**Hand-over after the visit: centric gripper for lathe loading**

The customer's robots load round steel blanks and rings into lathes. They need a three-jaw pneumatic centric gripper of the 80 mm size, in a short-stroke version. With two similar customers we expect 1,500 a year.

**Grip.** It must grip from outside and from inside. They ask for 4 mm of stroke a jaw and 2,400 N in total at the finger face at 6 bar. Their line can rise to 8 bar. The heaviest part is 11 kg, held by friction alone; reckon with 0.1 on washed steel. Fingers are up to 80 mm long. A full stroke may take 0.1 s, and the part's centre must repeat within 0.1 mm.

**Surroundings.** The cell is clean and dry, and the air is filtered. Their valve circuit looks after a loss of air.

**Room.** The body must not overhang the 80 mm adapter plate. With the jaws open, the gripper stays inside a 100 mm circle, fingers and air fittings not counted. Height over the plate is 60 mm at most, mass 0.8 kg.

**It must fit:**
- The plate: three bolts on a 70 mm circle. Some plates send M8 screws up from below, others are tapped M6 and bolted from the jaw side. Two 4 mm pin bores lie opposite each other on the same circle.
- Air: M5 fittings at the side, or two holes in the plate, 12 mm apart.
- Their fingers: a foot 11.5 mm wide and 5 mm high, two M5 screws 16 mm apart, and between them a 6 mm cross key with a gap for a 6 mm pin.
- Two flush M5 inductive switches of 0.8 mm range, added later, for "closed" and "open".
- Our spring-loaded pressure star: three 8 mm guide pins on a 39 mm circle, 16 mm deep.

**Cost.** Works cost should stay under €220. We are a small machine shop: we have no broaching machine, and the fitters have no time to match pieces by hand.

# The design

## What the grip asks of the jaws

The 2,400 N split into 800 N a jaw at 6 bar, and 1,070 N at 8 bar. An 11 kg part weighs 108 N. Friction of 0.1 × 2,400 N holds 240 N, a factor of 2.2 at the finger face.

Long fingers load the guides far more than the grip itself does. With 500 N a jaw at the tip of an 80 mm finger, the lever to the lips of the jaw's guide is about 84 mm, so each guide takes 42 N·m. The jaws therefore need long guides, and the cylinder has to go under them.

## One piston for three jaws

Three radial cylinders would each need 800 / 0.6 = 1,333 mm², a 41 mm bore. With 15.5 mm of jaw guide on top, that leaves about 3 mm of the 60 mm height for all the walls. Nothing would couple the jaws either, so the part would not be centred.

One central piston moving all three jaws solves both. Bell cranks could turn its travel outward. With 10 mm of travel and a 60° swing, though, the long arm is 10 mm and the short arm only 4 mm, which is too little round a pivot that carries about 1,150 N (1,070 N outward and 428 N along the axis). They also add three levers and three pins, and they touch on lines.

I choose a wedge with three sloping hooks. Each hook is a T that runs in a groove in its jaw and bears on flat faces. It pulls the jaw in and pushes it out, so outside and inside grips both work.

## Slope, travel and bore

The hooks slope 4 in 10, or 21.8° from the axis, so 10 mm of piston travel gives 4 mm a jaw. The bore is 56 mm and the stem 14 mm, which leaves 2,309 mm² on the closing side: 1,385 N at 6 bar.

I take off 5% for the seals and reckon friction at 0.1, an angle of 5.7°. The grip is then 1,316 / tan(21.8° + 5.7°) − 0.1 × 1,316 ≈ 2,400 N. With 8 mm of travel the same sum gives 1,950 N, so the travel stays at 10 mm.

A 60 mm bore would give more force, but the M8 bolts on the 70 mm circle forbid it. The gasket's seat has to pass inside them at a radius of 30.3 mm, which would leave 0.3 mm of land.

Each hook carries about 1,000 N square to its slope: 462 / (sin 21.8° + 0.1 cos 21.8°). On at least 30 mm² that is 33 N/mm², which suits greased, case-hardened faces.

## Keeping the wedge on the axis

The stem runs with 0.02 mm of play in a honed collar in the housing. The three lobes, 11.95 mm wide, run in 12 mm guides below the jaw slots and in the necks above them. The slots are 8.5 mm high and the wedge's head 13 mm, so the lobes never leave their guides.

The piston has 0.3 mm of play and touches the bore only with its ring. This saves a bush and a wear ring. The lobes' 0.05 mm of play lets a wedge go in without matching, which serves the cost aim.

## Pieces, materials and how they are made

At 1,500 a year no casting or forging die pays, so the main pieces come from bar.

**Housing.** 7075-T6, turned, milled, honed and hard anodised. The coat gives the bore and slots a hard running surface, and aluminium keeps the mass down. One piece holds cylinder, guides and mount, so no joint lies between jaws and robot bolts. The bolt holes are drilled 6.8 mm, which passes an M6 screw from above, and tapped M8 from below.

**Base jaws and wedge.** 16MnCr5, milled, case-hardened, ground and blackened. The wedge's grooves are open to an end mill at each flank. The jaw's groove runs through its foot, so a T-cutter can make it and no broach is needed. The jaw's shoulders are 26.8 mm long, and 23 to 24 mm of them stay in the slot when open, as the body's rim is round.

**Piston and bottom cover.** 7075-T6, turned and hard anodised. The cover bears metal on metal. Its six M4 screws share 0.8 N/mm² over a 63.2 mm circle, about 420 N each.

**Small pieces.** The gasket is die-cut rubber-cork on an NBR base. The centre cover is laser-cut 2 mm sheet. Two milled steel cams serve the switches, and a film name plate is glued into a recess.

**Bought.** X-rings and O-rings, screws, plugs, locating pins, and the hardened 6 mm finger pins. The pressure regulator is to be bought too and to come loose with the gripper; it isn't in the model yet.

## Air and switch leads

Port A lets air under the piston and opens the jaws; port B closes them. Each M5 side port meets a riser from a direct port in the mounting face, which is plugged while the side ports are in use. Opening takes 25 cm³. In 0.1 s through a 2.5 mm drilling that is about 50 m/s.

Each switch stands in a bore under its jaw and stops on a ledge 0.35 mm below the slot's floor, so the jaw cannot hit it. The cam passes 0.47 mm away with its target half and 2.47 mm away with its relieved half. The leads leave through grooves in the housing and notches in the cover.

## Assembly and greasing

The stem ring goes in first, then the wedge from the jaw side. It is held 6 mm above its open position while each jaw slides in from outside and stops against its lobe. Pushing the wedge home engages the hooks and draws the jaws in.

The piston follows from below, with one M6 screw into the stem, then gasket and bottom cover. The centre cover closes the top. Three screws free it again to renew the grease on hooks and slots.

## Check against the brief

- **Grip of 2,400 N at 6 bar:** to be tested. The sum gives 2,400 N with nothing to spare, and it rests on friction of 0.1.
- **Stroke of 4 mm a jaw:** missed by 0.04 mm. The slope gives 10 × 0.4 = 4.00 mm, less the hooks' 0.04 mm of play. The piston's foot has to be 0.11 mm lower.
- **Gripping from inside:** to be tested. The same sum with 1,478 N on the piston gives about 2,550 N at the finger face.
- **11 kg by friction:** missed on 80 mm fingers, to be tested at the finger face, where the factor is 2.2. On 80 mm fingers I expect 1,500 N, which leaves 1.4 for a part at rest and little for fast moves. A factor of 2 is usual against a drop, so before release the fingers for such parts need toothed inserts, which will mark the steel. Their teeth and their seats in the customer's fingers have still to be worked out, and the customer has to accept the marks. The model doesn't have these inserts. In a pull test at 6 bar, 80 mm fingers have to hold washed parts against at least 2 × 108 = 216 N, and more for fast moves and emergency stops.
- **80 mm fingers:** to be tested at 6 bar, where I estimate 110 to 122 N/mm² at the slot roots against 130 to 150 for the anodised alloy under pulsating load. At 8 bar the estimate reaches 163, and 190 in a loose slot, so long fingers need the pressure held to 6 bar. A lockable regulator set to 6 bar therefore has to come with each gripper and go into the supply ahead of the gripper's valve. Its price adds to the works cost. A tight slot then sees 163 × 6 / 8 = 122 N/mm². A loose one still sees 190 × 6 / 8 = 143 N/mm², above the 130. The slots' 1 mm root radius therefore has to grow, and the jaws' chamfers with it, and the test under pulsating load has to include a loose slot.
- **Stroke in 0.1 s:** to be tested.
- **Centre within 0.1 mm:** to be tested. The lobes' play allows 0.025 / cos 30° = 0.03 mm.
- **Room:** met. The body is 80 mm across, like the plate, the open jaws reach an 87 mm circle over their corners (limit 100 mm), and the height is 50.5 mm (limit 60 mm).
- **Mass of 0.8 kg:** met. The budget is 0.71 kg, and the pieces add up to a little less.
- **Plate, air, fingers, switches and pressure star:** met in size. M8 threads, 6.8 mm holes for M6 and two 4 mm pins lie on the 70 mm circle; the direct air ports are 12 mm apart. The 11.5 mm finger foot enters a 12 mm neck and, 5 mm high, clears the centre cover by 1 mm; the M5 threads are 16 mm apart, cross groove and pin 6 mm. The switches' gap is 0.47 mm of their 0.8 mm. The star gets three 8 mm bores, 16 mm deep, on a 39 mm circle. The pins' angle and the air holes' place have still to be checked on the plate's drawing.
- **€220:** not costed; this is due before release. Bar stock, open hook grooves, no bushes and wedges that need no matching serve it; grinding each jaw to its slot, by machine and not by hand, works against it, and so does the regulator.

Two trade-offs and an open point remain. The hooks do not lock, so the grip is lost without air, which the customer's valve circuit looks after. The slots have no wipers, which suits only a clean cell. If one jaw meets a held part alone, I estimate that the stress at its hook's roots rises from 280 to 650 N/mm² at 6 bar, and to about 870 at 8 bar. The roots' fatigue strength has to be worked out for this before release, and their 1 mm radius enlarged if it falls short.

design.py (build123d, millimetres) builds the pieces and their assembly, and ends with product, the parts list, where each made piece names the folder of its shop programs. Its other words: bodies: what moves as one, the first standing still; joins: how the copies of a body hold; joints: a tree, each at 0 in the pose drawn; stops: copies that meet at the end of a range; loops: pins that close a linkage; order: each copy with the way it comes from, and how far; show: about six seconds of the product at work; stands: false if it is held, hung or bolted down; mounted: what a wall, door or bench holds; along: threaded on before the wire is fixed; part_of: the larger machine; yearly: how many are made in a year; spec: the ratings, loads, sizes and flows of such a product; aside: pushed off its place meanwhile; drives: what moves each axis; tools: tool points with their payload.

FILE: design.py
"""Three-jaw pneumatic centric gripper, size 80, short stroke: 4 mm a jaw, 2,400 N at 6 bar.

Gripper frame: z runs from the mounting face to the jaws, x along jaw 1.
The sizes of guides and seats hold after anodising; the programs cut them wider by the coat.
"""
import math

from build123d import *


# ---- Body and motion
BODY_D = 80
BODY_R = BODY_D / 2
FACE_Z = 49                         # jaw face of the housing
JOINT_Z = 4.5                       # joint of housing and bottom cover
JAW_ANGLES = (0, 120, 240)
BOLT_ANGLES = (60, 180, 300)
SENSOR_ANGLES = (0, 120)
CLAMP_SIDES = (-1, 1)               # the two sensor clamps are mirror images
JAW_STROKE = 4
PISTON_STROKE = 10
HOOK_SLOPE = JAW_STROKE / PISTON_STROKE
HOOK_ANGLE = math.degrees(math.atan(HOOK_SLOPE))
HOOK_SIN, HOOK_COS = math.sin(math.radians(HOOK_ANGLE)), math.cos(math.radians(HOOK_ANGLE))
EDGE, BURR = 0.3, 0.2               # lead-ins and broken edges
ROOT_R, GROUND_ROOT_R = 0.5, 0.6    # inside corners of hardened pieces, as cut and where a wheel runs out
DRILL_POINT = 140
ROLL = 68

# ---- Threads: pitch and tap drill
PITCH = {2.5: 0.45, 3: 0.5, 4: 0.7, 5: 0.8, 6: 1, 8: 1.25}
TAP_DRILL = {2.5: 2.05, 3: 2.5, 4: 3.3, 5: 4.2, 6: 5, 8: 6.8}

# ---- Housing, outside
BEVEL_X, BEVEL_ANGLE = 30, 30
BOLT_R = 35                         # robot side: 3 x M8 from below or M6 ISO 4762 from above, on PCD 70
BOLT_M, BOLT_THREAD = 8, 12
BOLT_POCKET_W, BOLT_SEAT_Z = 11.5, 31
STAR_R, STAR_D = 19.5, 8            # guide bores of the optional pressure star
STAR_DEPTH = 16
STAR_LOCK_M, STAR_LOCK_Z = 6, 43
PLATE_ANGLE, PLATE_Z = 30, 22
PLATE_L, PLATE_W, PLATE_SINK = 25.5, 9.5, 0.7
PLATE_T, PLATE_PLAY = 0.3, 0.5
SENSOR_R, SENSOR_D = 35, 5.2        # takes a flush M5 inductive switch of 0.8 mm range
SENSOR_STOP, SENSOR_WINDOW_D = 0.35, 4.2            # the switch's rim stops on a ledge under the slot's floor
LEAD_GROOVE_W, LEAD_GROOVE_Z = 7.5, 17
LEAD_NOTCH_W = 5.5
CLAMP_Z, CLAMP_POCKET_W, CLAMP_SEAT_Y = 23.5, 5.5, 8
CLAMP_M, CLAMP_SCREW_L = 4, 4
CLAMP_PAD_D, CLAMP_PAD_L = 2.5, 1   # plastic tip, which spares the switch's barrel
HOLDER_OFFSET, HOLDER_Z, HOLDER_M = 12, 24, 4       # thread for a sensor holder, degrees from its jaw
HOLDER_THREAD, HOLDER_DEPTH = 5.5, 7.5
HOLDER_ANGLES = [angle - side * HOLDER_OFFSET for angle, side in zip(SENSOR_ANGLES, CLAMP_SIDES)]

# ---- Housing, T-slots and wedge chamber
SLOT_Z, SLOT_H = 33.5, 8.5
SLOT_W, NECK_W = 23.4, 12
LIP_Z = SLOT_Z + SLOT_H
LIP_CHAMFER = 0.7                   # clears the root of the jaw's neck
LIP_ROOT_R = 1
FLOOR_ROOT_R = 0.6                  # clears the lower chamfer of the jaw's foot
CHAMBER_Z, CHAMBER_D, CHAMBER_X = 25, 16.6, 24      # the necks go on down as the guides of the wedge's lobes

# ---- Cylinder
BORE_D, ROOF_Z = 56, 23.3
BORE_MOUTH_D, BORE_MOUTH_Z = 57, 6.8                # wider than the free piston ring, as far as port A's channel reaches
BORE_LEAD = 1.2                     # length of the cone from there to the bore
SEAL_LEAD = 0.8                     # length of the lead-ins on piston and stem
COLLAR_D, COLLAR_Z = 22, 18.5
STEM_D = 14
STEM_CORD, STEM_GROOVE_D, STEM_GROOVE_W, STEM_GROOVE_Z = 1.78, 16.9, 2.3, 19.3      # X-ring 14 x 1.78

# ---- Air: A opens, B closes
PORT_ANGLE, PORT_X, PORT_Y = 240, 32.2, 6           # risers from the direct ports
PORT_A_Z, PORT_B_Z = 12, 23
PORTS = ((-PORT_Y, PORT_A_Z), (PORT_Y, PORT_B_Z))
PORT_M, PORT_THREAD, PORT_DEPTH = 5, 5, 6.4         # M5 fittings, ISO 16030
PORT_FACE_X, PORT_FACE_D = 38.5, 9
AIR_D, FEED_DEPTH = 2.5, 12
CHANNEL_L, CHANNEL_W = 7, 3
PLUG_M, PLUG_L = 3, 3
PORT_RING_D, PORT_RING_CORD, PORT_RING_SINK = 3, 1.5, 1.15      # O-ring 3 x 1.5
PORT_SEAT_D = 5.9                                   # pinches the ring

# ---- Bottom cover and gasket
BASE_FLOOR_Z = 3
SPIGOT_Z, SPIGOT_BORE, SPIGOT_PLAY = 6.5, 52, 0.3
GASKET_T, GASKET_SINK = 1.5, 1.15                   # squeezed 0.35, twice the sheet's tolerance
GASKET_SEAT_D, GASKET_PLAY = 63.2, 0.1              # the seat's wall locates the gasket and backs it all round
SEAT_PAD_R, SEAT_CORNER_R = 4.7, 3.2                # the wall passes inside bolt holes and lead grooves
EAR_SEAT_R, GASKET_AIR_D = 5, 3.5                   # round the risers
GASKET_SEAT_Z = JOINT_Z + GASKET_SINK
BASE_SCREW_R, BASE_SCREW_ANGLES = 34.5, (30, 90, 150, 210, 270, 330)        # outside the gasket, metal on metal
BASE_SCREW_M, BASE_SCREW_L, BASE_SCREW_SINK = 4, 12, 0.2
BASE_SCREW_HOLE, BASE_SCREW_HEAD = 4.5, 8.96                                # ISO 10642 M4
BASE_THREAD, BASE_THREAD_DEPTH = 9, 11.5
BOLT_HOLE_D = 8.4                                   # ISO 273 fine for M8
DOWEL_ANGLES, DOWEL_D, DOWEL_L, DOWEL_DEPTH = (165, 345), 4, 14, 6.5
DOWEL_PRESS, DOWEL_HOLE_D = 0.02, 4.2               # under size in the housing, clear in the cover

# ---- Piston, z from its foot
PISTON_PLAY, PISTON_H = 0.3, 9.9                    # the wedge carries it; only its ring touches the bore
PISTON_FOOT_D, PISTON_FOOT_H = 24, 0.6
PISTON_BELLY_D, PISTON_RIM_Z = 50, 4
PISTON_CORD, PISTON_GROOVE_D, PISTON_GROOVE_W, PISTON_GROOVE_Z = 2.62, 51.6, 3.2, 5.2       # X-ring 50.47 x 2.62
PISTON_RECESS_D = 23
PISTON_RECESS_Z = COLLAR_Z - PISTON_STROKE - BASE_FLOOR_Z
STEM_SEAT_Z = 4.5
PISTON_SCREW_M, PISTON_SCREW_L, PISTON_SCREW_SINK = 6, 16, 0.2
PISTON_SCREW_HOLE, PISTON_SCREW_HEAD = 6.4, 13.44                           # ISO 10642 M6

# ---- Base jaw, x from the gripper's axis when closed, z from its underside
GUIDE_PLAY = 0.04                                   # each jaw is ground to its slot
JAW_Z = SLOT_Z + GUIDE_PLAY / 2
JAW_END_X, JAW_STEP_X = 38, 12.8
JAW_FOOT_W, JAW_FOOT_H, JAW_FOOT_CHAMFER = 22.6, SLOT_H - GUIDE_PLAY, 0.7
JAW_NECK_W = NECK_W - GUIDE_PLAY
JAW_FACE_H, JAW_STEP_H, JAW_ROOT_R = 13, 14.7, 0.8
CROWN_L, CROWN_DROP = 12, 0.06                      # end relief of the shoulders
CROWN_X = JAW_END_X - CROWN_L
JAW_MITRE_X, JAW_LEAD = 0.3, 0.7                    # apex of the nose's mitres; lead-in on the neck's corners
LEDGE_X, LEDGE_H = 13.8, 14.1                       # a finger ends here, 0.3 clear of the centre cover when closed
FINGER_X, FINGER_PITCH = 25.2, 16                   # finger side: 2 x M5, cross groove 6 E9, pin 6 m6
FINGER_M = 5
FINGER_THREAD, FINGER_DEPTH = 7, 8.8
CROSS_W, CROSS_DEPTH = 6.04, 3
PIN_D, PIN_DOME, PIN_SINK = 6, 0.7, 0.8
PIN_L, PIN_TAPER, PIN_PRESS = 8, 2.1, 0.01          # the ground seat is this much under size
CAM_GROOVE_W, CAM_GROOVE_H = 12.1, 3.3
CAM_GROOVE_X, CAM_GROOVE_R = 23.5, 2.2              # its end stays 5 short of the switch
CAM_SCREW_X, CAM_SCREW_Z, CAM_SCREW_M, CAM_SCREW_L = 35.8, 2, 2.5, 5

# ---- Switch cam: one half is the target, the other is relieved
CAM_W, CAM_H, CAM_CORNER = 11.6, 3.2, 1.2
CAM_L, CAM_RELIEF_W, CAM_RELIEF_H, CAM_RELIEF_R = 13, 8.4, 2, 1.6
CAM_TURNS = (0, 180)                                # target outward in jaw 1, inward in jaw 2

# ---- Wedge hooks, measured square to their slope from the jaw's nose
NOSE_X = 7.5
HOOK_LIP, HOOK_ROOM, HOOK_PLAY = 3.4, 3.2, 0.04
HOOK_ROOM_W, HOOK_GAP_W = 13.8, 5                   # the T-groove lies in the jaw's foot
WEB_W, LOBE_GROOVE_W, HOOK_ROOT_R = 3.2, 3.7, 1     # lobe and lips keep clear of the roots
HOOK_FLOOR = HOOK_LIP + HOOK_ROOM
PUSH_FACE, PULL_FACE = HOOK_FLOOR - HOOK_PLAY / 2, HOOK_LIP + HOOK_PLAY / 2
HOOK_L = (JAW_FOOT_H - HOOK_FLOOR * HOOK_SIN) / HOOK_COS        # of the lips, which end where the shoulders begin
JAW_TIP_X = NOSE_X + HOOK_FLOOR / HOOK_COS - JAW_STEP_H * HOOK_SLOPE
HOOK_LEAD_L, HOOK_LEAD_ANGLE, HOOK_LEAD_R = 1.2, 25, 1      # lead-in of 0.7 at the lower end of each hook

# ---- Wedge, z from the end of its stem
STEM_PLAY = 0.02                                    # ground stem in its honed guide
LOBE_PLAY = 0.05                                    # ground lobes in their milled guides; they bear before the stem cocks
STEM_L, HEAD_H = 17.8, 13                           # higher than the slot, so that the lobes never leave their guides
LOBE_X, LOBE_W, LOBE_FILLET = 17.5, NECK_W - LOBE_PLAY, 3.2
STEM_RELIEF_D, STEM_RELIEF_W = 13.4, 1
STEM_THREAD, STEM_THREAD_DEPTH = 13, 16
JOINT_RING_D, JOINT_RING_CORD, JOINT_SEAT_D, JOINT_SINK = 6, 1.5, 9.6, 1.2  # O-ring 6 x 1.5, backed by the screw
WEDGE_Z = BASE_FLOOR_Z + STEM_SEAT_Z                # closed
WEDGE_NOSE_Z = JAW_Z - WEDGE_Z
HOOK_LEAD_AT = (WEDGE_NOSE_Z - STEM_L + PULL_FACE * HOOK_SIN) / HOOK_COS - HOOK_LEAD_L      # down the slope
ENTRY_LIFT = 6                                      # above open, where the jaws' lips pass under the lobes

# ---- Centre cover
LID_D, LID_FLAT_X, LID_T = 29.8, 13.5, 2
LID_SINK, LID_PLAY = 0.5, 0.5
LID_Z = FACE_Z - LID_SINK
LID_SCREW_R, LID_SCREW_M, LID_SCREW_L = 11, 3, 8
LID_SCREW_HOLE, LID_SCREW_HEAD, LID_SCREW_KEY = 3.2, 6, 2       # DIN 7991 M3

UP = (Align.CENTER, Align.CENTER, Align.MIN)
DOWN = (Align.CENTER, Align.CENTER, Align.MAX)
OUTWARD = Rot(0, 90, 0)             # z along +x
UNDERSIDE = Rot(180, 0, 0)          # z along -z


def around(angles, place=Location()):
    """One place, repeated at these angles about the gripper's axis."""
    return [Rot(0, 0, angle) * place for angle in angles]


def port_places(z):
    return [Rot(0, 0, PORT_ANGLE) * Pos(PORT_X, y, z) for y, _ in PORTS]


def clamp_seats():
    """The floors of the sensor clamp pockets, z out of them."""
    return [Rot(0, 0, angle) * Pos(0, side * CLAMP_SEAT_Y, CLAMP_Z) * Rot(-side * 90, 0, 0) for angle, side in zip(SENSOR_ANGLES, CLAMP_SIDES)]


def hook_plane(nose_z):
    """z points out of the hook's slope, y up along it."""
    return Plane((NOSE_X, 0, nose_z), x_dir=(0, 1, 0), z_dir=(1, 0, HOOK_SLOPE))


def hook_section(nose_z):
    """Square to the hook's slope: y points out of it, z down along it."""
    return Plane((NOSE_X, 0, nose_z), x_dir=(0, 1, 0), z_dir=(HOOK_SLOPE, 0, -1))


def gasket_outline(inset=0):
    """The wall of the gasket's seat: round the bore, inside every bolt hole and lead groove, and out round both risers."""
    ear, side = EAR_SEAT_R - inset, Rot(0, 0, PORT_ANGLE)
    with BuildSketch(mode=Mode.PRIVATE) as outline:
        Circle(GASKET_SEAT_D / 2 - inset)
        with Locations(*around(BOLT_ANGLES, Pos(BOLT_R, 0)), *around(SENSOR_ANGLES, Pos(SENSOR_R, 0))):
            Circle(SEAT_PAD_R + inset, mode=Mode.SUBTRACT)
        fillet(outline.vertices().filter_by(lambda v: abs(math.hypot(v.X, v.Y) - GASKET_SEAT_D / 2 + inset) < 0.01), SEAT_CORNER_R - inset)
        with Locations(side * Pos(PORT_X / 2, 0)):
            RectangleRounded(PORT_X + 2 * ear, 2 * (PORT_Y + ear), ear)
        fillet(outline.vertices().sort_by_distance((side * Pos(SPIGOT_BORE / 2, 0)).position)[:2], SEAT_CORNER_R + inset)
    return outline.sketch


def lobes_outline():
    """The wedge's head, seen along the axis."""
    with BuildSketch(mode=Mode.PRIVATE) as lobes:
        with Locations(*around(JAW_ANGLES, Pos(LOBE_X / 2, 0))):
            Rectangle(LOBE_X, LOBE_W)
        fillet(lobes.vertices().sort_by_distance((0, 0, 0))[:3], LOBE_FILLET)
    return lobes.sketch


def drilled(d, depth):
    """A hole down from each current location."""
    Cylinder(d / 2, depth, align=DOWN, mode=Mode.SUBTRACT)


def drill_point(d, depth):
    """The cone under a blind hole."""
    with Locations((0, 0, -depth)):
        Cone(0, d / 2, d / 2 / math.tan(math.radians(DRILL_POINT / 2)), align=DOWN, mode=Mode.SUBTRACT)


def tapped(m, thread, depth):
    drilled(TAP_DRILL[m], depth)
    drilled(m, thread)


def countersunk(d, head, depth):
    drilled(d, depth)
    Cone(d / 2, head / 2, (head - d) / 2, align=DOWN, mode=Mode.SUBTRACT)


def open_slots(angles, centre_r, width):
    """Round-ended slots that run out through the rim."""
    with BuildSketch(mode=Mode.PRIVATE) as slots:
        with Locations(*around(angles, Pos(centre_r + BODY_R / 2, 0))):
            SlotCenterToCenter(BODY_R, width)
    return slots.sketch


def section(points):
    """A half section of (radius, z) points, to revolve about z."""
    with BuildSketch(Plane.XZ, mode=Mode.PRIVATE) as half:
        with BuildLine():
            Polyline(*points, close=True)
        make_face()
    return half.sketch


def make_housing():
    bore, stem, groove = BORE_D / 2, STEM_D / 2, STEM_GROOVE_D / 2
    with BuildPart() as housing:
        # Round body: cylinder with its relieved mouth, collar, stem guide with its seal groove, seat of the centre cover
        revolve(section([
            (BORE_MOUTH_D / 2, JOINT_Z), (BODY_R, JOINT_Z), (BODY_R, FACE_Z - EDGE), (BODY_R - EDGE, FACE_Z),
            ((LID_D + LID_PLAY) / 2, FACE_Z), ((LID_D + LID_PLAY) / 2, LID_Z), (CHAMBER_D / 2, LID_Z),
            (CHAMBER_D / 2, CHAMBER_Z), (stem + EDGE, CHAMBER_Z), (stem, CHAMBER_Z - EDGE),
            (stem, STEM_GROOVE_Z + STEM_GROOVE_W), (groove, STEM_GROOVE_Z + STEM_GROOVE_W), (groove, STEM_GROOVE_Z),
            (stem, STEM_GROOVE_Z), (stem, COLLAR_Z + BURR), (stem + BURR, COLLAR_Z), (COLLAR_D / 2, COLLAR_Z),
            (COLLAR_D / 2, ROOF_Z), (bore, ROOF_Z), (bore, BORE_MOUTH_Z + BORE_LEAD), (BORE_MOUTH_D / 2, BORE_MOUTH_Z)]), Axis.Z)
        extrude(Pos(0, 0, JOINT_Z) * gasket_outline(), GASKET_SINK, mode=Mode.SUBTRACT)

        # Bevels and bolt pockets between the jaws
        with Locations(*around(BOLT_ANGLES, Pos(BEVEL_X, 0, FACE_Z) * Rot(0, 90 - BEVEL_ANGLE, 0))):
            Box(BODY_D, BODY_D, BODY_R / 2, align=UP, mode=Mode.SUBTRACT)
        extrude(Pos(0, 0, BOLT_SEAT_Z) * open_slots(BOLT_ANGLES, BOLT_R, BOLT_POCKET_W), FACE_Z, mode=Mode.SUBTRACT)
        with Locations(*around(BOLT_ANGLES, Pos(BOLT_R, 0, JOINT_Z) * UNDERSIDE)):
            tapped(BOLT_M, BOLT_THREAD, BOLT_SEAT_Z - JOINT_Z)
        with Locations(*around(BOLT_ANGLES, Pos(BOLT_R, 0, BOLT_SEAT_Z))):
            countersunk(TAP_DRILL[BOLT_M], TAP_DRILL[BOLT_M] + 2 * EDGE, EDGE)

        # T-slots with round roots under the lips and at the floor; below them the lower guides of the wedge's lobes
        with BuildSketch(*[Plane.YZ.rotated((0, 0, angle)) for angle in JAW_ANGLES]) as tee:
            with BuildLine():
                Polyline((0, SLOT_Z), (SLOT_W / 2, SLOT_Z), (SLOT_W / 2, LIP_Z), (NECK_W / 2 + LIP_CHAMFER, LIP_Z),
                         (NECK_W / 2, LIP_Z + LIP_CHAMFER), (NECK_W / 2, FACE_Z), (0, FACE_Z))
                mirror(about=Plane.YZ)
            make_face()
            fillet(tee.vertices().filter_by(lambda v: abs(v.X) > SLOT_W / 2 - 0.01 and v.Y > SLOT_Z + 0.01), LIP_ROOT_R)
            fillet(tee.vertices().filter_by(lambda v: abs(v.X) > SLOT_W / 2 - 0.01 and v.Y < SLOT_Z + 0.01), FLOOR_ROOT_R)
        extrude(amount=BODY_R, mode=Mode.SUBTRACT)
        with BuildSketch(Plane.XY.offset(CHAMBER_Z)):
            with Locations(*around(JAW_ANGLES, Pos((CHAMBER_X - NECK_W / 2) / 2, 0))):
                SlotCenterToCenter(CHAMBER_X - NECK_W / 2, NECK_W)
        extrude(amount=SLOT_Z - CHAMBER_Z, mode=Mode.SUBTRACT)

        # Bores of the pressure star with their lock threads; threads of the centre cover
        with Locations(*around(BOLT_ANGLES, Pos(STAR_R, 0, FACE_Z))):
            countersunk(STAR_D, STAR_D + 2 * BURR, STAR_DEPTH)
        with Locations(*around(BOLT_ANGLES, Pos(BOLT_R, 0, STAR_LOCK_Z) * OUTWARD)):
            drilled(STAR_LOCK_M, BOLT_R - STAR_R)
        with Locations(*around(BOLT_ANGLES, Pos(LID_SCREW_R, 0, LID_Z))):
            drilled(LID_SCREW_M, LID_Z - LIP_Z)

        # Sensor bores with their stops and lead grooves, clamp pockets and holder threads
        extrude(open_slots(SENSOR_ANGLES, SENSOR_R, LEAD_GROOVE_W), LEAD_GROOVE_Z, mode=Mode.SUBTRACT)
        with Locations(*around(SENSOR_ANGLES, Pos(SENSOR_R, 0, SLOT_Z))):
            drilled(SENSOR_WINDOW_D, SENSOR_STOP)
            with Locations((0, 0, -SENSOR_STOP)):
                drilled(SENSOR_D, SLOT_Z - SENSOR_STOP - LEAD_GROOVE_Z)
        for seat in clamp_seats():
            extrude(seat * open_slots([0], SENSOR_R, CLAMP_POCKET_W), BODY_R, mode=Mode.SUBTRACT)
            with Locations(seat * Pos(SENSOR_R, 0)):
                drilled(CLAMP_M, CLAMP_SEAT_Y)
        with Locations(*around(HOLDER_ANGLES, Pos(BODY_R, 0, HOLDER_Z) * OUTWARD)):
            tapped(HOLDER_M, HOLDER_THREAD, HOLDER_DEPTH)

        # Recess of the name plate
        with BuildSketch(Plane(Rot(0, 0, PLATE_ANGLE) * Pos(BODY_R - PLATE_SINK, 0, PLATE_Z) * OUTWARD)):
            SlotOverall(PLATE_L, PLATE_W)
        extrude(amount=2 * PLATE_SINK, mode=Mode.SUBTRACT)

        # Threads of the bottom cover and dowel holes
        with Locations(*around(BASE_SCREW_ANGLES, Pos(BASE_SCREW_R, 0, JOINT_Z) * UNDERSIDE)):
            tapped(BASE_SCREW_M, BASE_THREAD, BASE_THREAD_DEPTH)
        with Locations(*around(DOWEL_ANGLES, Pos(BOLT_R, 0, JOINT_Z) * UNDERSIDE)):
            drilled(DOWEL_D - DOWEL_PRESS, DOWEL_DEPTH)

        # Air: each side port meets its riser; A enters the bore's mouth by a channel, B by a drilling at the roof
        side = Rot(0, 0, PORT_ANGLE)
        for y, z in PORTS:
            with Locations(side * Pos(PORT_FACE_X, y, z) * OUTWARD):
                Cylinder(PORT_FACE_D / 2, BODY_R - PORT_FACE_X, align=UP, mode=Mode.SUBTRACT)
                tapped(PORT_M, PORT_THREAD, PORT_DEPTH)
            with Locations(side * Pos(PORT_X, y, z)):
                drilled(AIR_D, z - JOINT_Z)
        with BuildSketch(Plane(side * Pos(PORT_X - CHANNEL_L / 2, -PORT_Y, JOINT_Z))):
            SlotCenterToCenter(CHANNEL_L, CHANNEL_W)
        extrude(amount=BORE_MOUTH_Z - JOINT_Z, mode=Mode.SUBTRACT)
        with Locations(side * Pos(PORT_FACE_X, PORT_Y, PORT_B_Z) * OUTWARD):
            drilled(AIR_D, FEED_DEPTH)
            drill_point(AIR_D, FEED_DEPTH)
    return housing.part


def make_bottom_cover():
    spigot = (BORE_MOUTH_D - SPIGOT_PLAY) / 2
    with BuildPart() as cover:
        # Turned plate: it bears on the housing's joint face, which sets the gasket's squeeze; the spigot enters the bore's mouth
        revolve(section([
            (0, 0), (BODY_R - EDGE, 0), (BODY_R, EDGE), (BODY_R, JOINT_Z),
            (spigot, JOINT_Z), (spigot, SPIGOT_Z - EDGE), (spigot - EDGE, SPIGOT_Z), (SPIGOT_BORE / 2, SPIGOT_Z),
            (SPIGOT_BORE / 2, BASE_FLOOR_Z), (0, BASE_FLOOR_Z)]), Axis.Z)
        with Locations(*around(BOLT_ANGLES, Pos(BOLT_R, 0) * UNDERSIDE)):
            drilled(BOLT_HOLE_D, JOINT_Z)
        with Locations(*around(DOWEL_ANGLES, Pos(BOLT_R, 0) * UNDERSIDE)):
            drilled(DOWEL_HOLE_D, JOINT_Z)
        with Locations(*around(BASE_SCREW_ANGLES, Pos(BASE_SCREW_R, 0) * UNDERSIDE)):
            countersunk(BASE_SCREW_HOLE, BASE_SCREW_HEAD + 2 * BASE_SCREW_SINK, JOINT_Z)
        extrude(open_slots(SENSOR_ANGLES, SENSOR_R, LEAD_NOTCH_W), JOINT_Z, mode=Mode.SUBTRACT)

        # Direct ports, M3, with seats for their O-rings; a notch in the spigot lets port A's air in
        with Locations(*[place * UNDERSIDE for place in port_places(0)]):
            drilled(PLUG_M, JOINT_Z)
            drilled(PORT_SEAT_D, PORT_RING_SINK)
        with Locations(Rot(0, 0, PORT_ANGLE) * Pos(SPIGOT_BORE / 2, -PORT_Y, JOINT_Z)):
            Box(CHANNEL_L, CHANNEL_W, SPIGOT_Z - JOINT_Z, align=UP, mode=Mode.SUBTRACT)
    return cover.part


def make_gasket():
    with BuildPart() as gasket:
        with BuildSketch():
            add(gasket_outline(GASKET_PLAY))
            Circle(BORE_MOUTH_D / 2, mode=Mode.SUBTRACT)
            with Locations(*port_places(0)):
                Circle(GASKET_AIR_D / 2, mode=Mode.SUBTRACT)
            # Open under port A's channel
            with Locations(port_places(0)[0]):
                Rectangle(CHANNEL_L, GASKET_AIR_D, align=(Align.MAX, Align.CENTER), mode=Mode.SUBTRACT)
        extrude(amount=GASKET_T)
    return gasket.part


def make_piston():
    rim, groove, belly = (BORE_D - PISTON_PLAY) / 2, PISTON_GROOVE_D / 2, PISTON_BELLY_D / 2
    groove_top = PISTON_GROOVE_Z + PISTON_GROOVE_W
    with BuildPart() as piston:
        # The foot stops on the bottom cover, the floor of the recess on the collar
        revolve(section([
            (0, 0), (PISTON_FOOT_D / 2, 0), (PISTON_FOOT_D / 2 + PISTON_FOOT_H, PISTON_FOOT_H), (belly - EDGE, PISTON_FOOT_H),
            (belly, PISTON_FOOT_H + EDGE), (belly, PISTON_RIM_Z), (rim - EDGE, PISTON_RIM_Z), (rim, PISTON_RIM_Z + EDGE),
            (rim, PISTON_GROOVE_Z), (groove, PISTON_GROOVE_Z), (groove, groove_top), (rim, groove_top),
            (rim, PISTON_H - SEAL_LEAD), (rim - EDGE, PISTON_H), (PISTON_RECESS_D / 2, PISTON_H),
            (PISTON_RECESS_D / 2, PISTON_RECESS_Z), (STEM_D / 2 + EDGE, PISTON_RECESS_Z), (STEM_D / 2, PISTON_RECESS_Z - EDGE),
            (STEM_D / 2, STEM_SEAT_Z), (0, STEM_SEAT_Z)]), Axis.Z)
        with Locations(UNDERSIDE):
            countersunk(PISTON_SCREW_HOLE, PISTON_SCREW_HEAD + 2 * PISTON_SCREW_SINK, PISTON_H)
    return piston.part


def make_wedge():
    stem, relief = (STEM_D - STEM_PLAY) / 2, STEM_RELIEF_D / 2
    back, mouth = PULL_FACE - LOBE_GROOVE_W, HOOK_LEAD_AT + LOBE_GROOVE_W
    with BuildPart() as grooves:
        # A pair of grooves along x, one in each flank, which flare at their lower end
        with BuildSketch(Plane.XY.offset(WEB_W / 2)) as groove:
            with BuildLine():
                Polyline((-HEAD_H, back), (mouth, back), (mouth, PULL_FACE + LOBE_GROOVE_W * math.tan(math.radians(HOOK_LEAD_ANGLE))),
                         (HOOK_LEAD_AT, PULL_FACE), (-HEAD_H, PULL_FACE), close=True)
            make_face()
            fillet(groove.vertices().sort_by_distance((HOOK_LEAD_AT, PULL_FACE, 0))[0], HOOK_LEAD_R)
        extrude(amount=LOBE_W / 2)
        fillet(grooves.edges().group_by(Axis.Z)[0].filter_by(Axis.Y, reverse=True), HOOK_ROOT_R)
        mirror(about=Plane.XY)
    with BuildPart() as wedge:
        # Head: three lobes, whose flanks run in the housing's necks and in the guides under the slots
        extrude(Pos(0, 0, STEM_L) * lobes_outline(), HEAD_H)
        chamfer(wedge.edges().filter_by(Axis.Z, reverse=True), EDGE)

        # Each lobe's sloping face pushes its jaw out; the grooves behind it make the hook that pulls the jaw in
        with Locations(*around(JAW_ANGLES, hook_plane(WEDGE_NOSE_Z).location * Pos(0, 0, PUSH_FACE))):
            Box(SLOT_W, 2 * HEAD_H, HEAD_H, align=UP, mode=Mode.SUBTRACT)
        with Locations(*around(JAW_ANGLES, hook_section(WEDGE_NOSE_Z).location * Rot(0, -90, 0))):
            add(grooves.part, mode=Mode.SUBTRACT)

        # Stem with a lead-in for its seal, a grinding relief, and the seat of the piston's O-ring
        revolve(section([
            (0, 0), (stem - EDGE, 0), (stem, SEAL_LEAD), (stem, STEM_L - STEM_RELIEF_W),
            (relief, STEM_L - STEM_RELIEF_W), (relief, STEM_L), (0, STEM_L)]), Axis.Z)
        with Locations(UNDERSIDE):
            drilled(JOINT_SEAT_D, JOINT_SINK)
            tapped(PISTON_SCREW_M, STEM_THREAD, STEM_THREAD_DEPTH)
            drill_point(TAP_DRILL[PISTON_SCREW_M], STEM_THREAD_DEPTH)
    return wedge.part


def make_base_jaw():
    foot, neck = JAW_FOOT_W / 2, JAW_NECK_W / 2
    with BuildPart() as jaw:
        # T-section
        with BuildSketch(Plane.YZ) as tee:
            with BuildLine():
                Polyline((0, 0), (foot - EDGE, 0), (foot, EDGE), (foot, JAW_FOOT_H - JAW_FOOT_CHAMFER), (foot - JAW_FOOT_CHAMFER, JAW_FOOT_H),
                         (neck, JAW_FOOT_H), (neck, JAW_STEP_H), (0, JAW_STEP_H))
                mirror(about=Plane.YZ)
            make_face()
            fillet(tee.vertices().sort_by_distance((0, JAW_FOOT_H, 0)).filter_by(lambda v: abs(v.Y - JAW_FOOT_H) < 0.01)[:2], JAW_ROOT_R)
        extrude(amount=JAW_END_X)

        # The shoulders fall away toward the outer end: in an inside grip they bear along the housing's lips, not on their ends at the rim
        with BuildSketch(Plane.YZ.offset(CROWN_X)):
            with Locations(*[(side * (neck + foot / 2), JAW_FOOT_H + JAW_STEP_H / 2) for side in (-1, 1)]):
                RectangleRounded(foot, JAW_STEP_H, JAW_ROOT_R)
        extrude(amount=JAW_END_X, dir=Vector(CROWN_L, 0, -CROWN_DROP).normalized(), mode=Mode.SUBTRACT)

        # Finger face with its ledge, cross groove, pin seat and two threads
        with BuildSketch(Plane.XZ):
            with Locations((JAW_STEP_X, LEDGE_H)):
                RectangleRounded(JAW_END_X, JAW_STEP_H, ROOT_R, align=Align.MIN)
            with Locations((LEDGE_X, JAW_FACE_H)):
                RectangleRounded(JAW_END_X, JAW_STEP_H, GROUND_ROOT_R, align=Align.MIN)
            with Locations((FINGER_X, JAW_FACE_H)):
                RectangleRounded(CROSS_W, 2 * CROSS_DEPTH, GROUND_ROOT_R)
        extrude(amount=NECK_W, both=True, mode=Mode.SUBTRACT)
        chamfer(jaw.edges().filter_by(Axis.Y).filter_by_position(Axis.Z, JAW_FACE_H - 0.01, JAW_FACE_H + 0.01).sort_by(Axis.X)[-3:], BURR)
        with Locations((FINGER_X, 0, JAW_FACE_H)):
            drilled(PIN_D - PIN_PRESS, PIN_SINK + PIN_L)
        fillet(jaw.edges(Select.LAST).group_by(Axis.Z)[0], ROOT_R)
        with Locations((FINGER_X - FINGER_PITCH / 2, 0, JAW_FACE_H)):
            tapped(FINGER_M, FINGER_THREAD, FINGER_DEPTH)
            drill_point(TAP_DRILL[FINGER_M], FINGER_DEPTH)
        with Locations((FINGER_X + FINGER_PITCH / 2, 0, JAW_FACE_H)):
            drilled(FINGER_M, JAW_FACE_H - CAM_GROOVE_H)

        # Sloping nose. The T-groove for the wedge's lobe lies in the foot, and its floor runs on up the neck.
        # The lips' upper end falls away: it leads the foot into the slot, and keeps the load off the housing's pointed tips
        with Locations(hook_plane(0)):
            Box(SLOT_W, BODY_R, NOSE_X, align=DOWN, mode=Mode.SUBTRACT)
            Box(HOOK_GAP_W, BODY_R, HOOK_LIP, align=UP, mode=Mode.SUBTRACT)
            with Locations((0, HOOK_L + JAW_STEP_H / 2)):
                Box(SLOT_W, JAW_STEP_H, HOOK_FLOOR, align=UP, mode=Mode.SUBTRACT)
        with BuildSketch(hook_section(0)):
            with Locations((0, HOOK_LIP + HOOK_ROOM / 2)):
                RectangleRounded(HOOK_ROOM_W, HOOK_ROOM, HOOK_ROOT_R)
        extrude(amount=BODY_R / 2, both=True, mode=Mode.SUBTRACT)

        # Mitres that clear the other jaws, and lead-ins on the neck's leading corners
        with Locations(*[Pos(JAW_MITRE_X, 0) * Rot(0, 0, side * 150) * Pos(JAW_END_X / 2, 0) for side in (-1, 1)]):
            Box(JAW_END_X, JAW_END_X, JAW_STEP_H, align=UP, mode=Mode.SUBTRACT)
        with Locations(*[Pos(JAW_TIP_X, side * neck, JAW_STEP_H) * Rot(0, 0, 45) for side in (-1, 1)]):
            Box(JAW_LEAD * math.sqrt(2), JAW_LEAD * math.sqrt(2), CROSS_DEPTH, align=DOWN, mode=Mode.SUBTRACT)

        # Groove for the switch cam, with a set screw thread from either side
        with BuildPart(mode=Mode.SUBTRACT) as groove:
            with BuildSketch():
                with Locations((CAM_GROOVE_X + NECK_W, 0)):
                    RectangleRounded(2 * NECK_W, CAM_GROOVE_W, CAM_GROOVE_R)
            extrude(amount=CAM_GROOVE_H)
            fillet(groove.edges().group_by(Axis.Z)[-1], ROOT_R)
        with Locations(Pos(CAM_SCREW_X, -foot, CAM_SCREW_Z) * Rot(90, 0, 0)):
            drilled(CAM_SCREW_M, JAW_FOOT_W)
    return jaw.part


def make_switch_cam():
    with BuildPart() as cam:
        with BuildSketch() as outline:
            Rectangle(CAM_L, CAM_W)
            chamfer(outline.vertices(), CAM_CORNER)
        extrude(amount=CAM_H)
        # The back's edges clear the root of the jaw's groove
        chamfer(cam.edges().group_by(Axis.Z)[-1], EDGE)
        # The relief lies out of the switch's range; its rails take the set screw
        with BuildSketch():
            with Locations((-CAM_L / 2, 0)):
                RectangleRounded(CAM_L, CAM_RELIEF_W, CAM_RELIEF_R)
        extrude(amount=CAM_RELIEF_H, mode=Mode.SUBTRACT)
    return cam.part


def make_centre_cover():
    with BuildPart() as lid:
        with BuildSketch():
            Circle(LID_D / 2)
            with Locations(*around(JAW_ANGLES, Pos(LID_FLAT_X + LID_D / 2, 0))):
                Rectangle(LID_D, LID_D, mode=Mode.SUBTRACT)
        extrude(amount=LID_T)
        # Tumbled rim
        chamfer(lid.edges().group_by(Axis.Z)[-1], BURR)
        with Locations(*around(BOLT_ANGLES, Pos(LID_SCREW_R, 0, LID_T))):
            countersunk(LID_SCREW_HOLE, LID_SCREW_HEAD, LID_T)
    return lid.part


def make_name_plate():
    with BuildPart() as plate:
        with BuildSketch():
            SlotOverall(PLATE_L - PLATE_PLAY, PLATE_W - PLATE_PLAY)
        extrude(amount=PLATE_T)
    return plate.part


# ---- Bought parts
def make_countersunk_screw(m, length, head, key):
    with BuildPart() as screw:
        revolve(section([(0, 0), (head / 2, 0), (m / 2, (m - head) / 2), (m / 2, m / 10 - length), (0.4 * m, -length), (0, -length)]), Axis.Z)
        with BuildSketch():
            RegularPolygon(key / 2, 6, major_radius=False)
        extrude(amount=-0.44 * m, mode=Mode.SUBTRACT)
    return screw.part


def make_set_screw(m, length, key):
    with BuildPart() as screw:
        revolve(section([(0, 0), (m / 2, 0), (m / 2, 0.12 * m - length), (0.38 * m, -length), (0, -length)]), Axis.Z)
        with BuildSketch():
            RegularPolygon(key / 2, 6, major_radius=False)
        extrude(amount=-0.39 * length, mode=Mode.SUBTRACT)
    return screw.part


def make_padded_screw():
    with BuildPart() as screw:
        add(make_set_screw(CLAMP_M, CLAMP_SCREW_L, 2))
        with Locations((0, 0, -CLAMP_SCREW_L)):
            Cylinder(CLAMP_PAD_D / 2, CLAMP_PAD_L, align=DOWN)
    return screw.part


def make_dowel():
    with BuildPart() as dowel:
        Cylinder(DOWEL_D / 2, DOWEL_L, align=UP)
        chamfer(dowel.edges().filter_by(GeomType.CIRCLE), DOWEL_D / 10)
    return dowel.part


def make_finger_pin():
    with BuildPart() as pin:
        with BuildSketch(Plane.XZ):
            with BuildLine():
                Polyline((0, PIN_L), (0, 0), (PIN_D / 2 - GROUND_ROOT_R, 0), (PIN_D / 2, PIN_TAPER), (PIN_D / 2, PIN_L - PIN_DOME))
                TangentArc((0, PIN_L), (PIN_D / 2, PIN_L - PIN_DOME), tangent=(1, 0))
            make_face()
        revolve(axis=Axis.Z)
    return pin.part


def make_o_ring(bore, cord):
    with BuildPart() as ring:
        Torus((bore + cord) / 2, cord / 2)
    return ring.part


def make_x_ring(mean_d, cord):
    """Four lips, drawn unsqueezed in the middle of the gland."""
    lip = 0.2 * cord
    with BuildPart() as ring:
        with BuildSketch(Plane.XZ):
            with Locations((mean_d / 2, 0)):
                Rectangle(cord - lip, cord - lip)
                with GridLocations(cord - 2 * lip, cord - 2 * lip, 2, 2):
                    Circle(lip)
        revolve(axis=Axis.Z)
    return ring.part


AXIS_HEIGHT = 40.1
POSE = Pos(0, FACE_Z / 2, AXIS_HEIGHT) * Rot(90, 0, 0) * Rot(0, 0, ROLL)
JAW_PLACES = [POSE * place for place in around(JAW_ANGLES, Pos(JAW_STROKE, 0, JAW_Z))]
PISTON_PLACE = POSE * Pos(0, 0, BASE_FLOOR_Z + PISTON_STROKE)


def spot(x, y, z, angle=0):
    return list((POSE * Rot(0, 0, angle) * Pos(x, y, z)).position)


def way(x, y, z, angle=0):
    return list((Vector(spot(x, y, z, angle)) - Vector(spot(0, 0, 0))).normalized())

if __name__ == "__main__":
    jaw, cam, pin, dowel = make_base_jaw(), make_switch_cam(), make_finger_pin(), make_dowel()
    lid_screw = make_countersunk_screw(LID_SCREW_M, LID_SCREW_L, LID_SCREW_HEAD, LID_SCREW_KEY)
    base_screw = make_countersunk_screw(BASE_SCREW_M, BASE_SCREW_L, BASE_SCREW_HEAD, 2.5)
    piston_screw = make_countersunk_screw(PISTON_SCREW_M, PISTON_SCREW_L, PISTON_SCREW_HEAD, 4)
    cam_screw = make_set_screw(CAM_SCREW_M, CAM_SCREW_L, 1.3)
    clamp_screw = make_padded_screw()
    plug = make_set_screw(PLUG_M, PLUG_L, 1.5)
    port_ring = make_o_ring(PORT_RING_D, PORT_RING_CORD)
    piston_ring = make_x_ring((BORE_D + PISTON_GROOVE_D) / 2, PISTON_CORD)
    stem_ring = make_x_ring((STEM_D + STEM_GROOVE_D) / 2, STEM_CORD)
    cam_place = Pos(JAW_END_X - CAM_L / 2, (CAM_GROOVE_W - CAM_W) / 2, CAM_GROOVE_H - CAM_H)
    cam_screw_place = Pos(CAM_SCREW_X, CAM_GROOVE_W / 2 - CAM_W - CAM_SCREW_L, CAM_SCREW_Z) * Rot(90, 0, 0)

    assembly = Compound(children=[
        POSE * make_housing(),  # Housing-1
        POSE * make_bottom_cover(),  # Bottom cover-1
        POSE * Pos(0, 0, (JOINT_Z + GASKET_SEAT_Z - GASKET_T) / 2) * make_gasket(),  # Gasket-1
        POSE * Pos(0, 0, LID_Z) * make_centre_cover(),  # Centre cover-1
        POSE * Rot(0, 0, PLATE_ANGLE) * Pos(BODY_R - PLATE_SINK, 0, PLATE_Z) * OUTWARD * make_name_plate(),  # Name plate-1
        PISTON_PLACE * make_piston(),  # Piston-1
        PISTON_PLACE * Pos(0, 0, STEM_SEAT_Z) * make_wedge(),  # Wedge-1
        PISTON_PLACE * Pos(0, 0, PISTON_SCREW_SINK) * UNDERSIDE * piston_screw,  # Piston screw-1
        PISTON_PLACE * Pos(0, 0, PISTON_GROOVE_Z + PISTON_GROOVE_W / 2) * piston_ring,  # Piston X-ring-1
        PISTON_PLACE * Pos(0, 0, STEM_SEAT_Z + JOINT_SINK / 2) * make_o_ring(JOINT_RING_D, JOINT_RING_CORD),  # Piston O-ring-1
        POSE * Pos(0, 0, STEM_GROOVE_Z + STEM_GROOVE_W / 2) * stem_ring,  # Stem X-ring-1
        *[place * jaw for place in JAW_PLACES],  # Base jaw
        *[place * Pos(FINGER_X, 0, JAW_FACE_H - PIN_SINK - PIN_L) * pin for place in JAW_PLACES],  # Finger pin
        *[place * cam_place * Rot(0, 0, turn) * cam for place, turn in zip(JAW_PLACES, CAM_TURNS)],  # Switch cam
        *[place * cam_screw_place * cam_screw for place in JAW_PLACES[:2]],  # Cam screw
        *[POSE * place * lid_screw for place in around(BOLT_ANGLES, Pos(LID_SCREW_R, 0, LID_Z + LID_T))],  # Centre cover screw
        *[POSE * place * UNDERSIDE * base_screw for place in around(BASE_SCREW_ANGLES, Pos(BASE_SCREW_R, 0, BASE_SCREW_SINK))],  # Bottom cover screw
        *[POSE * place * dowel for place in around(DOWEL_ANGLES, Pos(BOLT_R, 0, JOINT_Z + DOWEL_DEPTH - DOWEL_L))],  # Locating pin
        *[POSE * place * UNDERSIDE * plug for place in port_places(JOINT_Z - PLUG_L)],  # Port plug
        *[POSE * place * port_ring for place in port_places(PORT_RING_SINK - PORT_RING_CORD / 2)],  # Port O-ring
        *[POSE * seat * Pos(SENSOR_R, 0) * clamp_screw for seat in clamp_seats()],  # Sensor clamp screw
    ])

# Supply: filtered air, 2 to 8 bar, from a 5/2 valve outside; port A opens the jaws, port B closes them.
# As built, the side ports are in use; to feed through the adapter plate, take out the plugs and close the side ports.
# There is no electric part inside; the optional 24 V switches and their leads are not fitted.
# A switch is pushed to its stop, 0.47 from the cam's target and 2.47 from its relief; the jaw itself never passes over it.
# Switch 1 is on while the jaws are closed or grip, switch 2 when they are open. With the cams flush both change over at
# 3.5 mm of the stroke; a cam that is set up to 3 mm proud moves its point down to 0.5 mm.
# Closing force on the piston: 0.6 N/mm2 x 2,309 mm2 = 1,385 N; x 2.5 at the hooks, less friction (0.1), this gives
# the three jaws together 2,400 N at the finger face, 2,100 N on fingers of 20 mm and 1,500 N on fingers of 80 mm.
# At 6 bar each hook pulls on 30 mm2 or more, 33 N/mm2; its roots see 280 N/mm2, and 650 if one jaw meets a held part alone.
# The hooks don't lock: without air the grip is lost.
# Side load goes from the lobes' flanks into the housing: below the slots when closed, in the necks when open, in both between.
# Hooks, lobes, slots and stem are packed with MoS2 grease, which is renewed from under the centre cover; bore and rings take seal grease.
PISTON_AREA = math.pi * (BORE_D ** 2 - STEM_D ** 2) / 4
FORWARD, BACK = way(0, 0, 1), way(0, 0, -1)
JAWS = list(enumerate(JAW_ANGLES, 1))
OLIVE = "#8f8762 anodised aluminium"


def copies(name, count):
    return [f"{name}-{n}" for n in range(1, count + 1)]


def jaw_copies(n):
    cam = ("Switch cam", "Cam screw") if JAW_ANGLES[n - 1] in SENSOR_ANGLES else ()
    return [f"{name}-{n}" for name in ("Base jaw", "Finger pin", *cam)]


def entry_shifts(n):
    """Where the other pieces stand, seen from jaw n, while the wedge is lifted and every jaw lies 2.4 past open against its lobe."""
    out = {k: Vector(way(1, 0, 0, angle)) * ENTRY_LIFT * HOOK_SLOPE for k, angle in JAWS}
    shifts = {"Housing-1": Vector(), "Stem X-ring-1": Vector(), "Wedge-1": Vector(FORWARD) * ENTRY_LIFT,
              **{copy: out[k] for k in range(1, n) for copy in jaw_copies(k)}}
    return {copy: list(shift - out[n]) for copy, shift in shifts.items()}


product = {
    "name": "Three-jaw pneumatic centric gripper, size 80, short stroke",
    "yearly": 1500,
    "pieces": {
        "Housing": {"folder": "housing", "material": "aluminium 7075-T6", "finish": OLIVE},
        "Bottom cover": {"folder": "bottom_cover", "material": "aluminium 7075-T6", "finish": OLIVE},
        # Rubber-cork on an NBR base, which gives at a far lower load than solid NBR
        "Gasket": {"folder": "gasket", "material": "rubber NBR", "finish": "#4a3b2a rubber"},
        "Centre cover": {"folder": "centre_cover", "material": "steel DC01", "finish": "blackened steel"},
        "Name plate": {"folder": "name_plate", "material": "PET", "finish": "#3f6fc8 plastic"},
        "Piston": {"folder": "piston", "material": "aluminium 7075-T6", "finish": OLIVE},
        "Wedge": {"folder": "wedge", "material": "case-hardening steel 16MnCr5", "finish": "blackened steel"},
        "Base jaw": {"folder": "base_jaw", "material": "case-hardening steel 16MnCr5", "finish": "blackened steel"},
        "Switch cam": {"folder": "switch_cam", "material": "mild steel S235", "finish": "blackened steel"},
        # All screws go in with medium-strength threadlocker
        "Piston screw": {"bought": f"ISO10642 M{PISTON_SCREW_M}x{PISTON_SCREW_L}"},
        "Bottom cover screw": {"bought": f"ISO10642 M{BASE_SCREW_M}x{BASE_SCREW_L}"},
        "Centre cover screw": {"bought": f"countersunk socket screw DIN 7991 M{LID_SCREW_M}x{LID_SCREW_L} A2", "material": "stainless steel 304", "finish": "stainless steel", "grams": 0.5,
                               "threads": [{"male": True, "d": LID_SCREW_M, "pitch": PITCH[LID_SCREW_M], "from": [0, 0, (LID_SCREW_M - LID_SCREW_HEAD) / 2], "to": [0, 0, -LID_SCREW_L]}]},
        "Cam screw": {"bought": f"ISO4026 M{CAM_SCREW_M}x{CAM_SCREW_L}", "finish": "blackened steel"},
        "Sensor clamp screw": {"bought": f"socket set screw M{CLAMP_M}x{CLAMP_SCREW_L} with polyamide tip", "material": "bolt steel 23MnB4", "finish": "blackened steel", "grams": 0.3,
                               "threads": [{"male": True, "d": CLAMP_M, "pitch": PITCH[CLAMP_M], "from": [0, 0, 0], "to": [0, 0, -CLAMP_SCREW_L]}]},
        "Port plug": {"bought": f"ISO4026 M{PLUG_M}x{PLUG_L}"},
        "Locating pin": {"bought": f"ISO2338 {DOWEL_D}x{DOWEL_L}"},
        "Finger pin": {"bought": f"hardened dowel pin DIN 6325 {PIN_D} m6 x {PIN_L}", "material": "bearing steel 100Cr6", "finish": "#8c8b86 steel", "grams": 1.7},
        "Piston X-ring": {"bought": "X-ring seal 50.47 x 2.62 NBR 70", "material": "rubber NBR", "finish": "black rubber", "grams": 1.2},
        "Stem X-ring": {"bought": "X-ring seal 14 x 1.78 NBR 70", "material": "rubber NBR", "finish": "black rubber", "grams": 0.15},
        "Piston O-ring": {"bought": f"ORING {JOINT_RING_D}x{JOINT_RING_CORD}", "material": "rubber NBR"},
        "Port O-ring": {"bought": f"ORING {PORT_RING_D}x{PORT_RING_CORD}", "material": "rubber NBR"},
    },
    "bodies": {
        "housing": ["Housing-1"],
        "piston": ["Piston-1", "Wedge-1", "Piston screw-1", "Piston X-ring-1", "Piston O-ring-1"],
        **{f"jaw {n}": jaw_copies(n) for n, _ in JAWS},
    },
    "joins": [
        *[[f"Finger pin-{n}", f"Base jaw-{n}", "press"] for n, _ in JAWS],
        *[[dowel_copy, "Housing-1", "press"] for dowel_copy in copies("Locating pin", 2)],
        *[[plug_copy, "Bottom cover-1", "glue"] for plug_copy in copies("Port plug", 2)],
        # The port rings are only pinched by their seats, with grease, until the adapter plate squeezes them
        *[[ring_copy, "Bottom cover-1", "press"] for ring_copy in copies("Port O-ring", 2)],
        ["Name plate-1", "Housing-1", "glue"],
    ],
    "joints": [
        {"name": "piston", "type": "slide", "on": "housing", "moves": "piston", "at": spot(0, 0, COLLAR_Z), "axis": FORWARD, "range": [-PISTON_STROKE, 0]},
        *[{"name": f"jaw {n}", "type": "slide", "on": "housing", "moves": f"jaw {n}", "at": spot(FINGER_X, 0, SLOT_Z + SLOT_H / 2, angle),
           "axis": way(1, 0, 0, angle), "range": [-JAW_STROKE, 0]} for n, angle in JAWS],
    ],
    "stops": [
        {"joint": "piston", "at": 0, "between": ["Piston-1", "Housing-1"]},
        {"joint": "piston", "at": -PISTON_STROKE, "between": ["Piston-1", "Bottom cover-1"]},
    ],
    "loops": [
        {"between": [f"jaw {n}", "piston"], "type": "slot", "axis": way(0, 1, 0, angle), "along": way(-HOOK_SLOPE, 0, 1, angle),
         "at": spot(NOSE_X + JAW_STROKE + (HOOK_LIP + HOOK_ROOM / 2) / HOOK_COS - HOOK_SLOPE * HOOK_L, 0, JAW_Z + HOOK_L, angle)} for n, angle in JAWS
    ],
    "drives": [{"joint": "piston", "by": ["Housing-1", "Piston-1"], "rated": round(0.6 * PISTON_AREA), "peak": round(0.8 * PISTON_AREA), "speed": 200, "brake": False}],
    "tools": [{"on": "Housing-1", "at": spot(0, 0, FACE_Z + 20), "payload_kg": 11}],
    "order": [
        {"put": ["Housing-1"]},
        {"put": ["Stem X-ring-1"], "from": BACK, "travel": 20},
        # The necks pilot and clock the lobes, and bring the stem to its guide
        {"put": ["Wedge-1"], "from": FORWARD, "travel": 34},
        # One arm holds the wedge lifted, still in necks and guide. The other slides each jaw in until the slope of its neck
        # stops on the lobe, which lines groove and hook up. The wedge is then pushed home and draws the jaws in.
        *[step for n, angle in JAWS for step in (
            {"group": f"jaw {n}", "steps": [
                {"put": [f"Base jaw-{n}"]},
                {"put": [f"Finger pin-{n}"], "from": FORWARD, "travel": 12},
                *([{"put": [f"Switch cam-{n}"], "from": way(1, 0, 0, angle), "travel": 16},
                   {"put": [f"Cam screw-{n}"], "from": way(0, -1, 0, angle), "travel": 8}] if angle in SENSOR_ANGLES else [])]},
            {"put": [f"@jaw {n}"], "from": way(1, 0, 0, angle), "travel": 36, "aside": entry_shifts(n)})],
        {"put": copies("Locating pin", 2), "from": BACK, "travel": 10},
        {"put": ["Piston O-ring-1"], "from": BACK, "travel": 20},
        {"group": "piston", "steps": [
            {"put": ["Piston-1"]},
            {"put": ["Piston X-ring-1"], "from": FORWARD, "travel": 6}]},
        {"put": ["@piston"], "from": BACK, "travel": 25},
        {"put": ["Piston screw-1"], "from": BACK, "travel": 28},
        # With the joint face up, the gasket lies in its seat within 0.1; the locating pins lead the cover's spigot through it
        {"put": ["Gasket-1"], "from": BACK, "travel": 12},
        {"put": ["Bottom cover-1"], "from": BACK, "travel": 12},
        {"put": copies("Bottom cover screw", 6), "from": BACK, "travel": 18},
        {"put": ["Centre cover-1"], "from": FORWARD, "travel": 5},
        {"put": copies("Centre cover screw", 3), "from": FORWARD, "travel": 12},
        {"put": copies("Port plug", 2), "from": BACK, "travel": 10},
        {"put": copies("Port O-ring", 2), "from": BACK, "travel": 6},
        *[{"put": [f"Sensor clamp screw-{n}"], "from": way(0, side, 0, angle), "travel": 25} for n, angle, side in zip((1, 2), SENSOR_ANGLES, CLAMP_SIDES)],
        {"put": ["Name plate-1"], "from": way(1, 0, 0, PLATE_ANGLE), "travel": 5},
    ],
    "show": [
        {"move": {"piston": -PISTON_STROKE}, "seconds": 1.5},
        {"move": {"piston": 0}, "seconds": 1.5},
        {"move": {"piston": -PISTON_STROKE}, "seconds": 1.5},
        {"move": {"piston": 0}, "seconds": 1.5},
    ],
    "stands": False,
    "mounted": ["Bottom cover-1"],
    "part_of": "robot arm",
    "spec": {
        "grams": 710,
        "mates": [["Housing-1", "M8"], ["Housing-1", "PCD 70"], ["Housing-1", "M5"], ["Base jaw-1", "M5"]],
        # The force is that of all three jaws, given here at the first
        "work": [{"drive": "piston", "by": "fluid", "out": "jaw 1", "travel": JAW_STROKE, "newtons": 2400, "rated": round(0.6 * PISTON_AREA)}],
        # At the highest pressure
        "loads": [{"in": "Housing-1", "bar": 8},
                  *[{"on": f"Base jaw-{n}", "newtons": 1070, "way": way(1, 0, 0, angle), "at": spot(FINGER_X + JAW_STROKE, 0, JAW_Z + JAW_FACE_H, angle)} for n, angle in JAWS]],
        "flows": [
            {"of": "air", "bar": 6, "in": spot(PORT_FACE_X - 4, -PORT_Y, PORT_A_Z, PORT_ANGLE), "out": spot(PISTON_BELLY_D / 2, -PORT_Y, SPIGOT_Z + 2, PORT_ANGLE), "open": {"piston": 0}, "bore": 2},
            {"of": "air", "bar": 6, "in": spot(PORT_FACE_X - 4, PORT_Y, PORT_B_Z, PORT_ANGLE), "out": spot(PISTON_BELLY_D / 3, PORT_Y, ROOF_Z - 4, PORT_ANGLE), "open": {"piston": -PISTON_STROKE}, "bore": 2},
        ],
    },
}
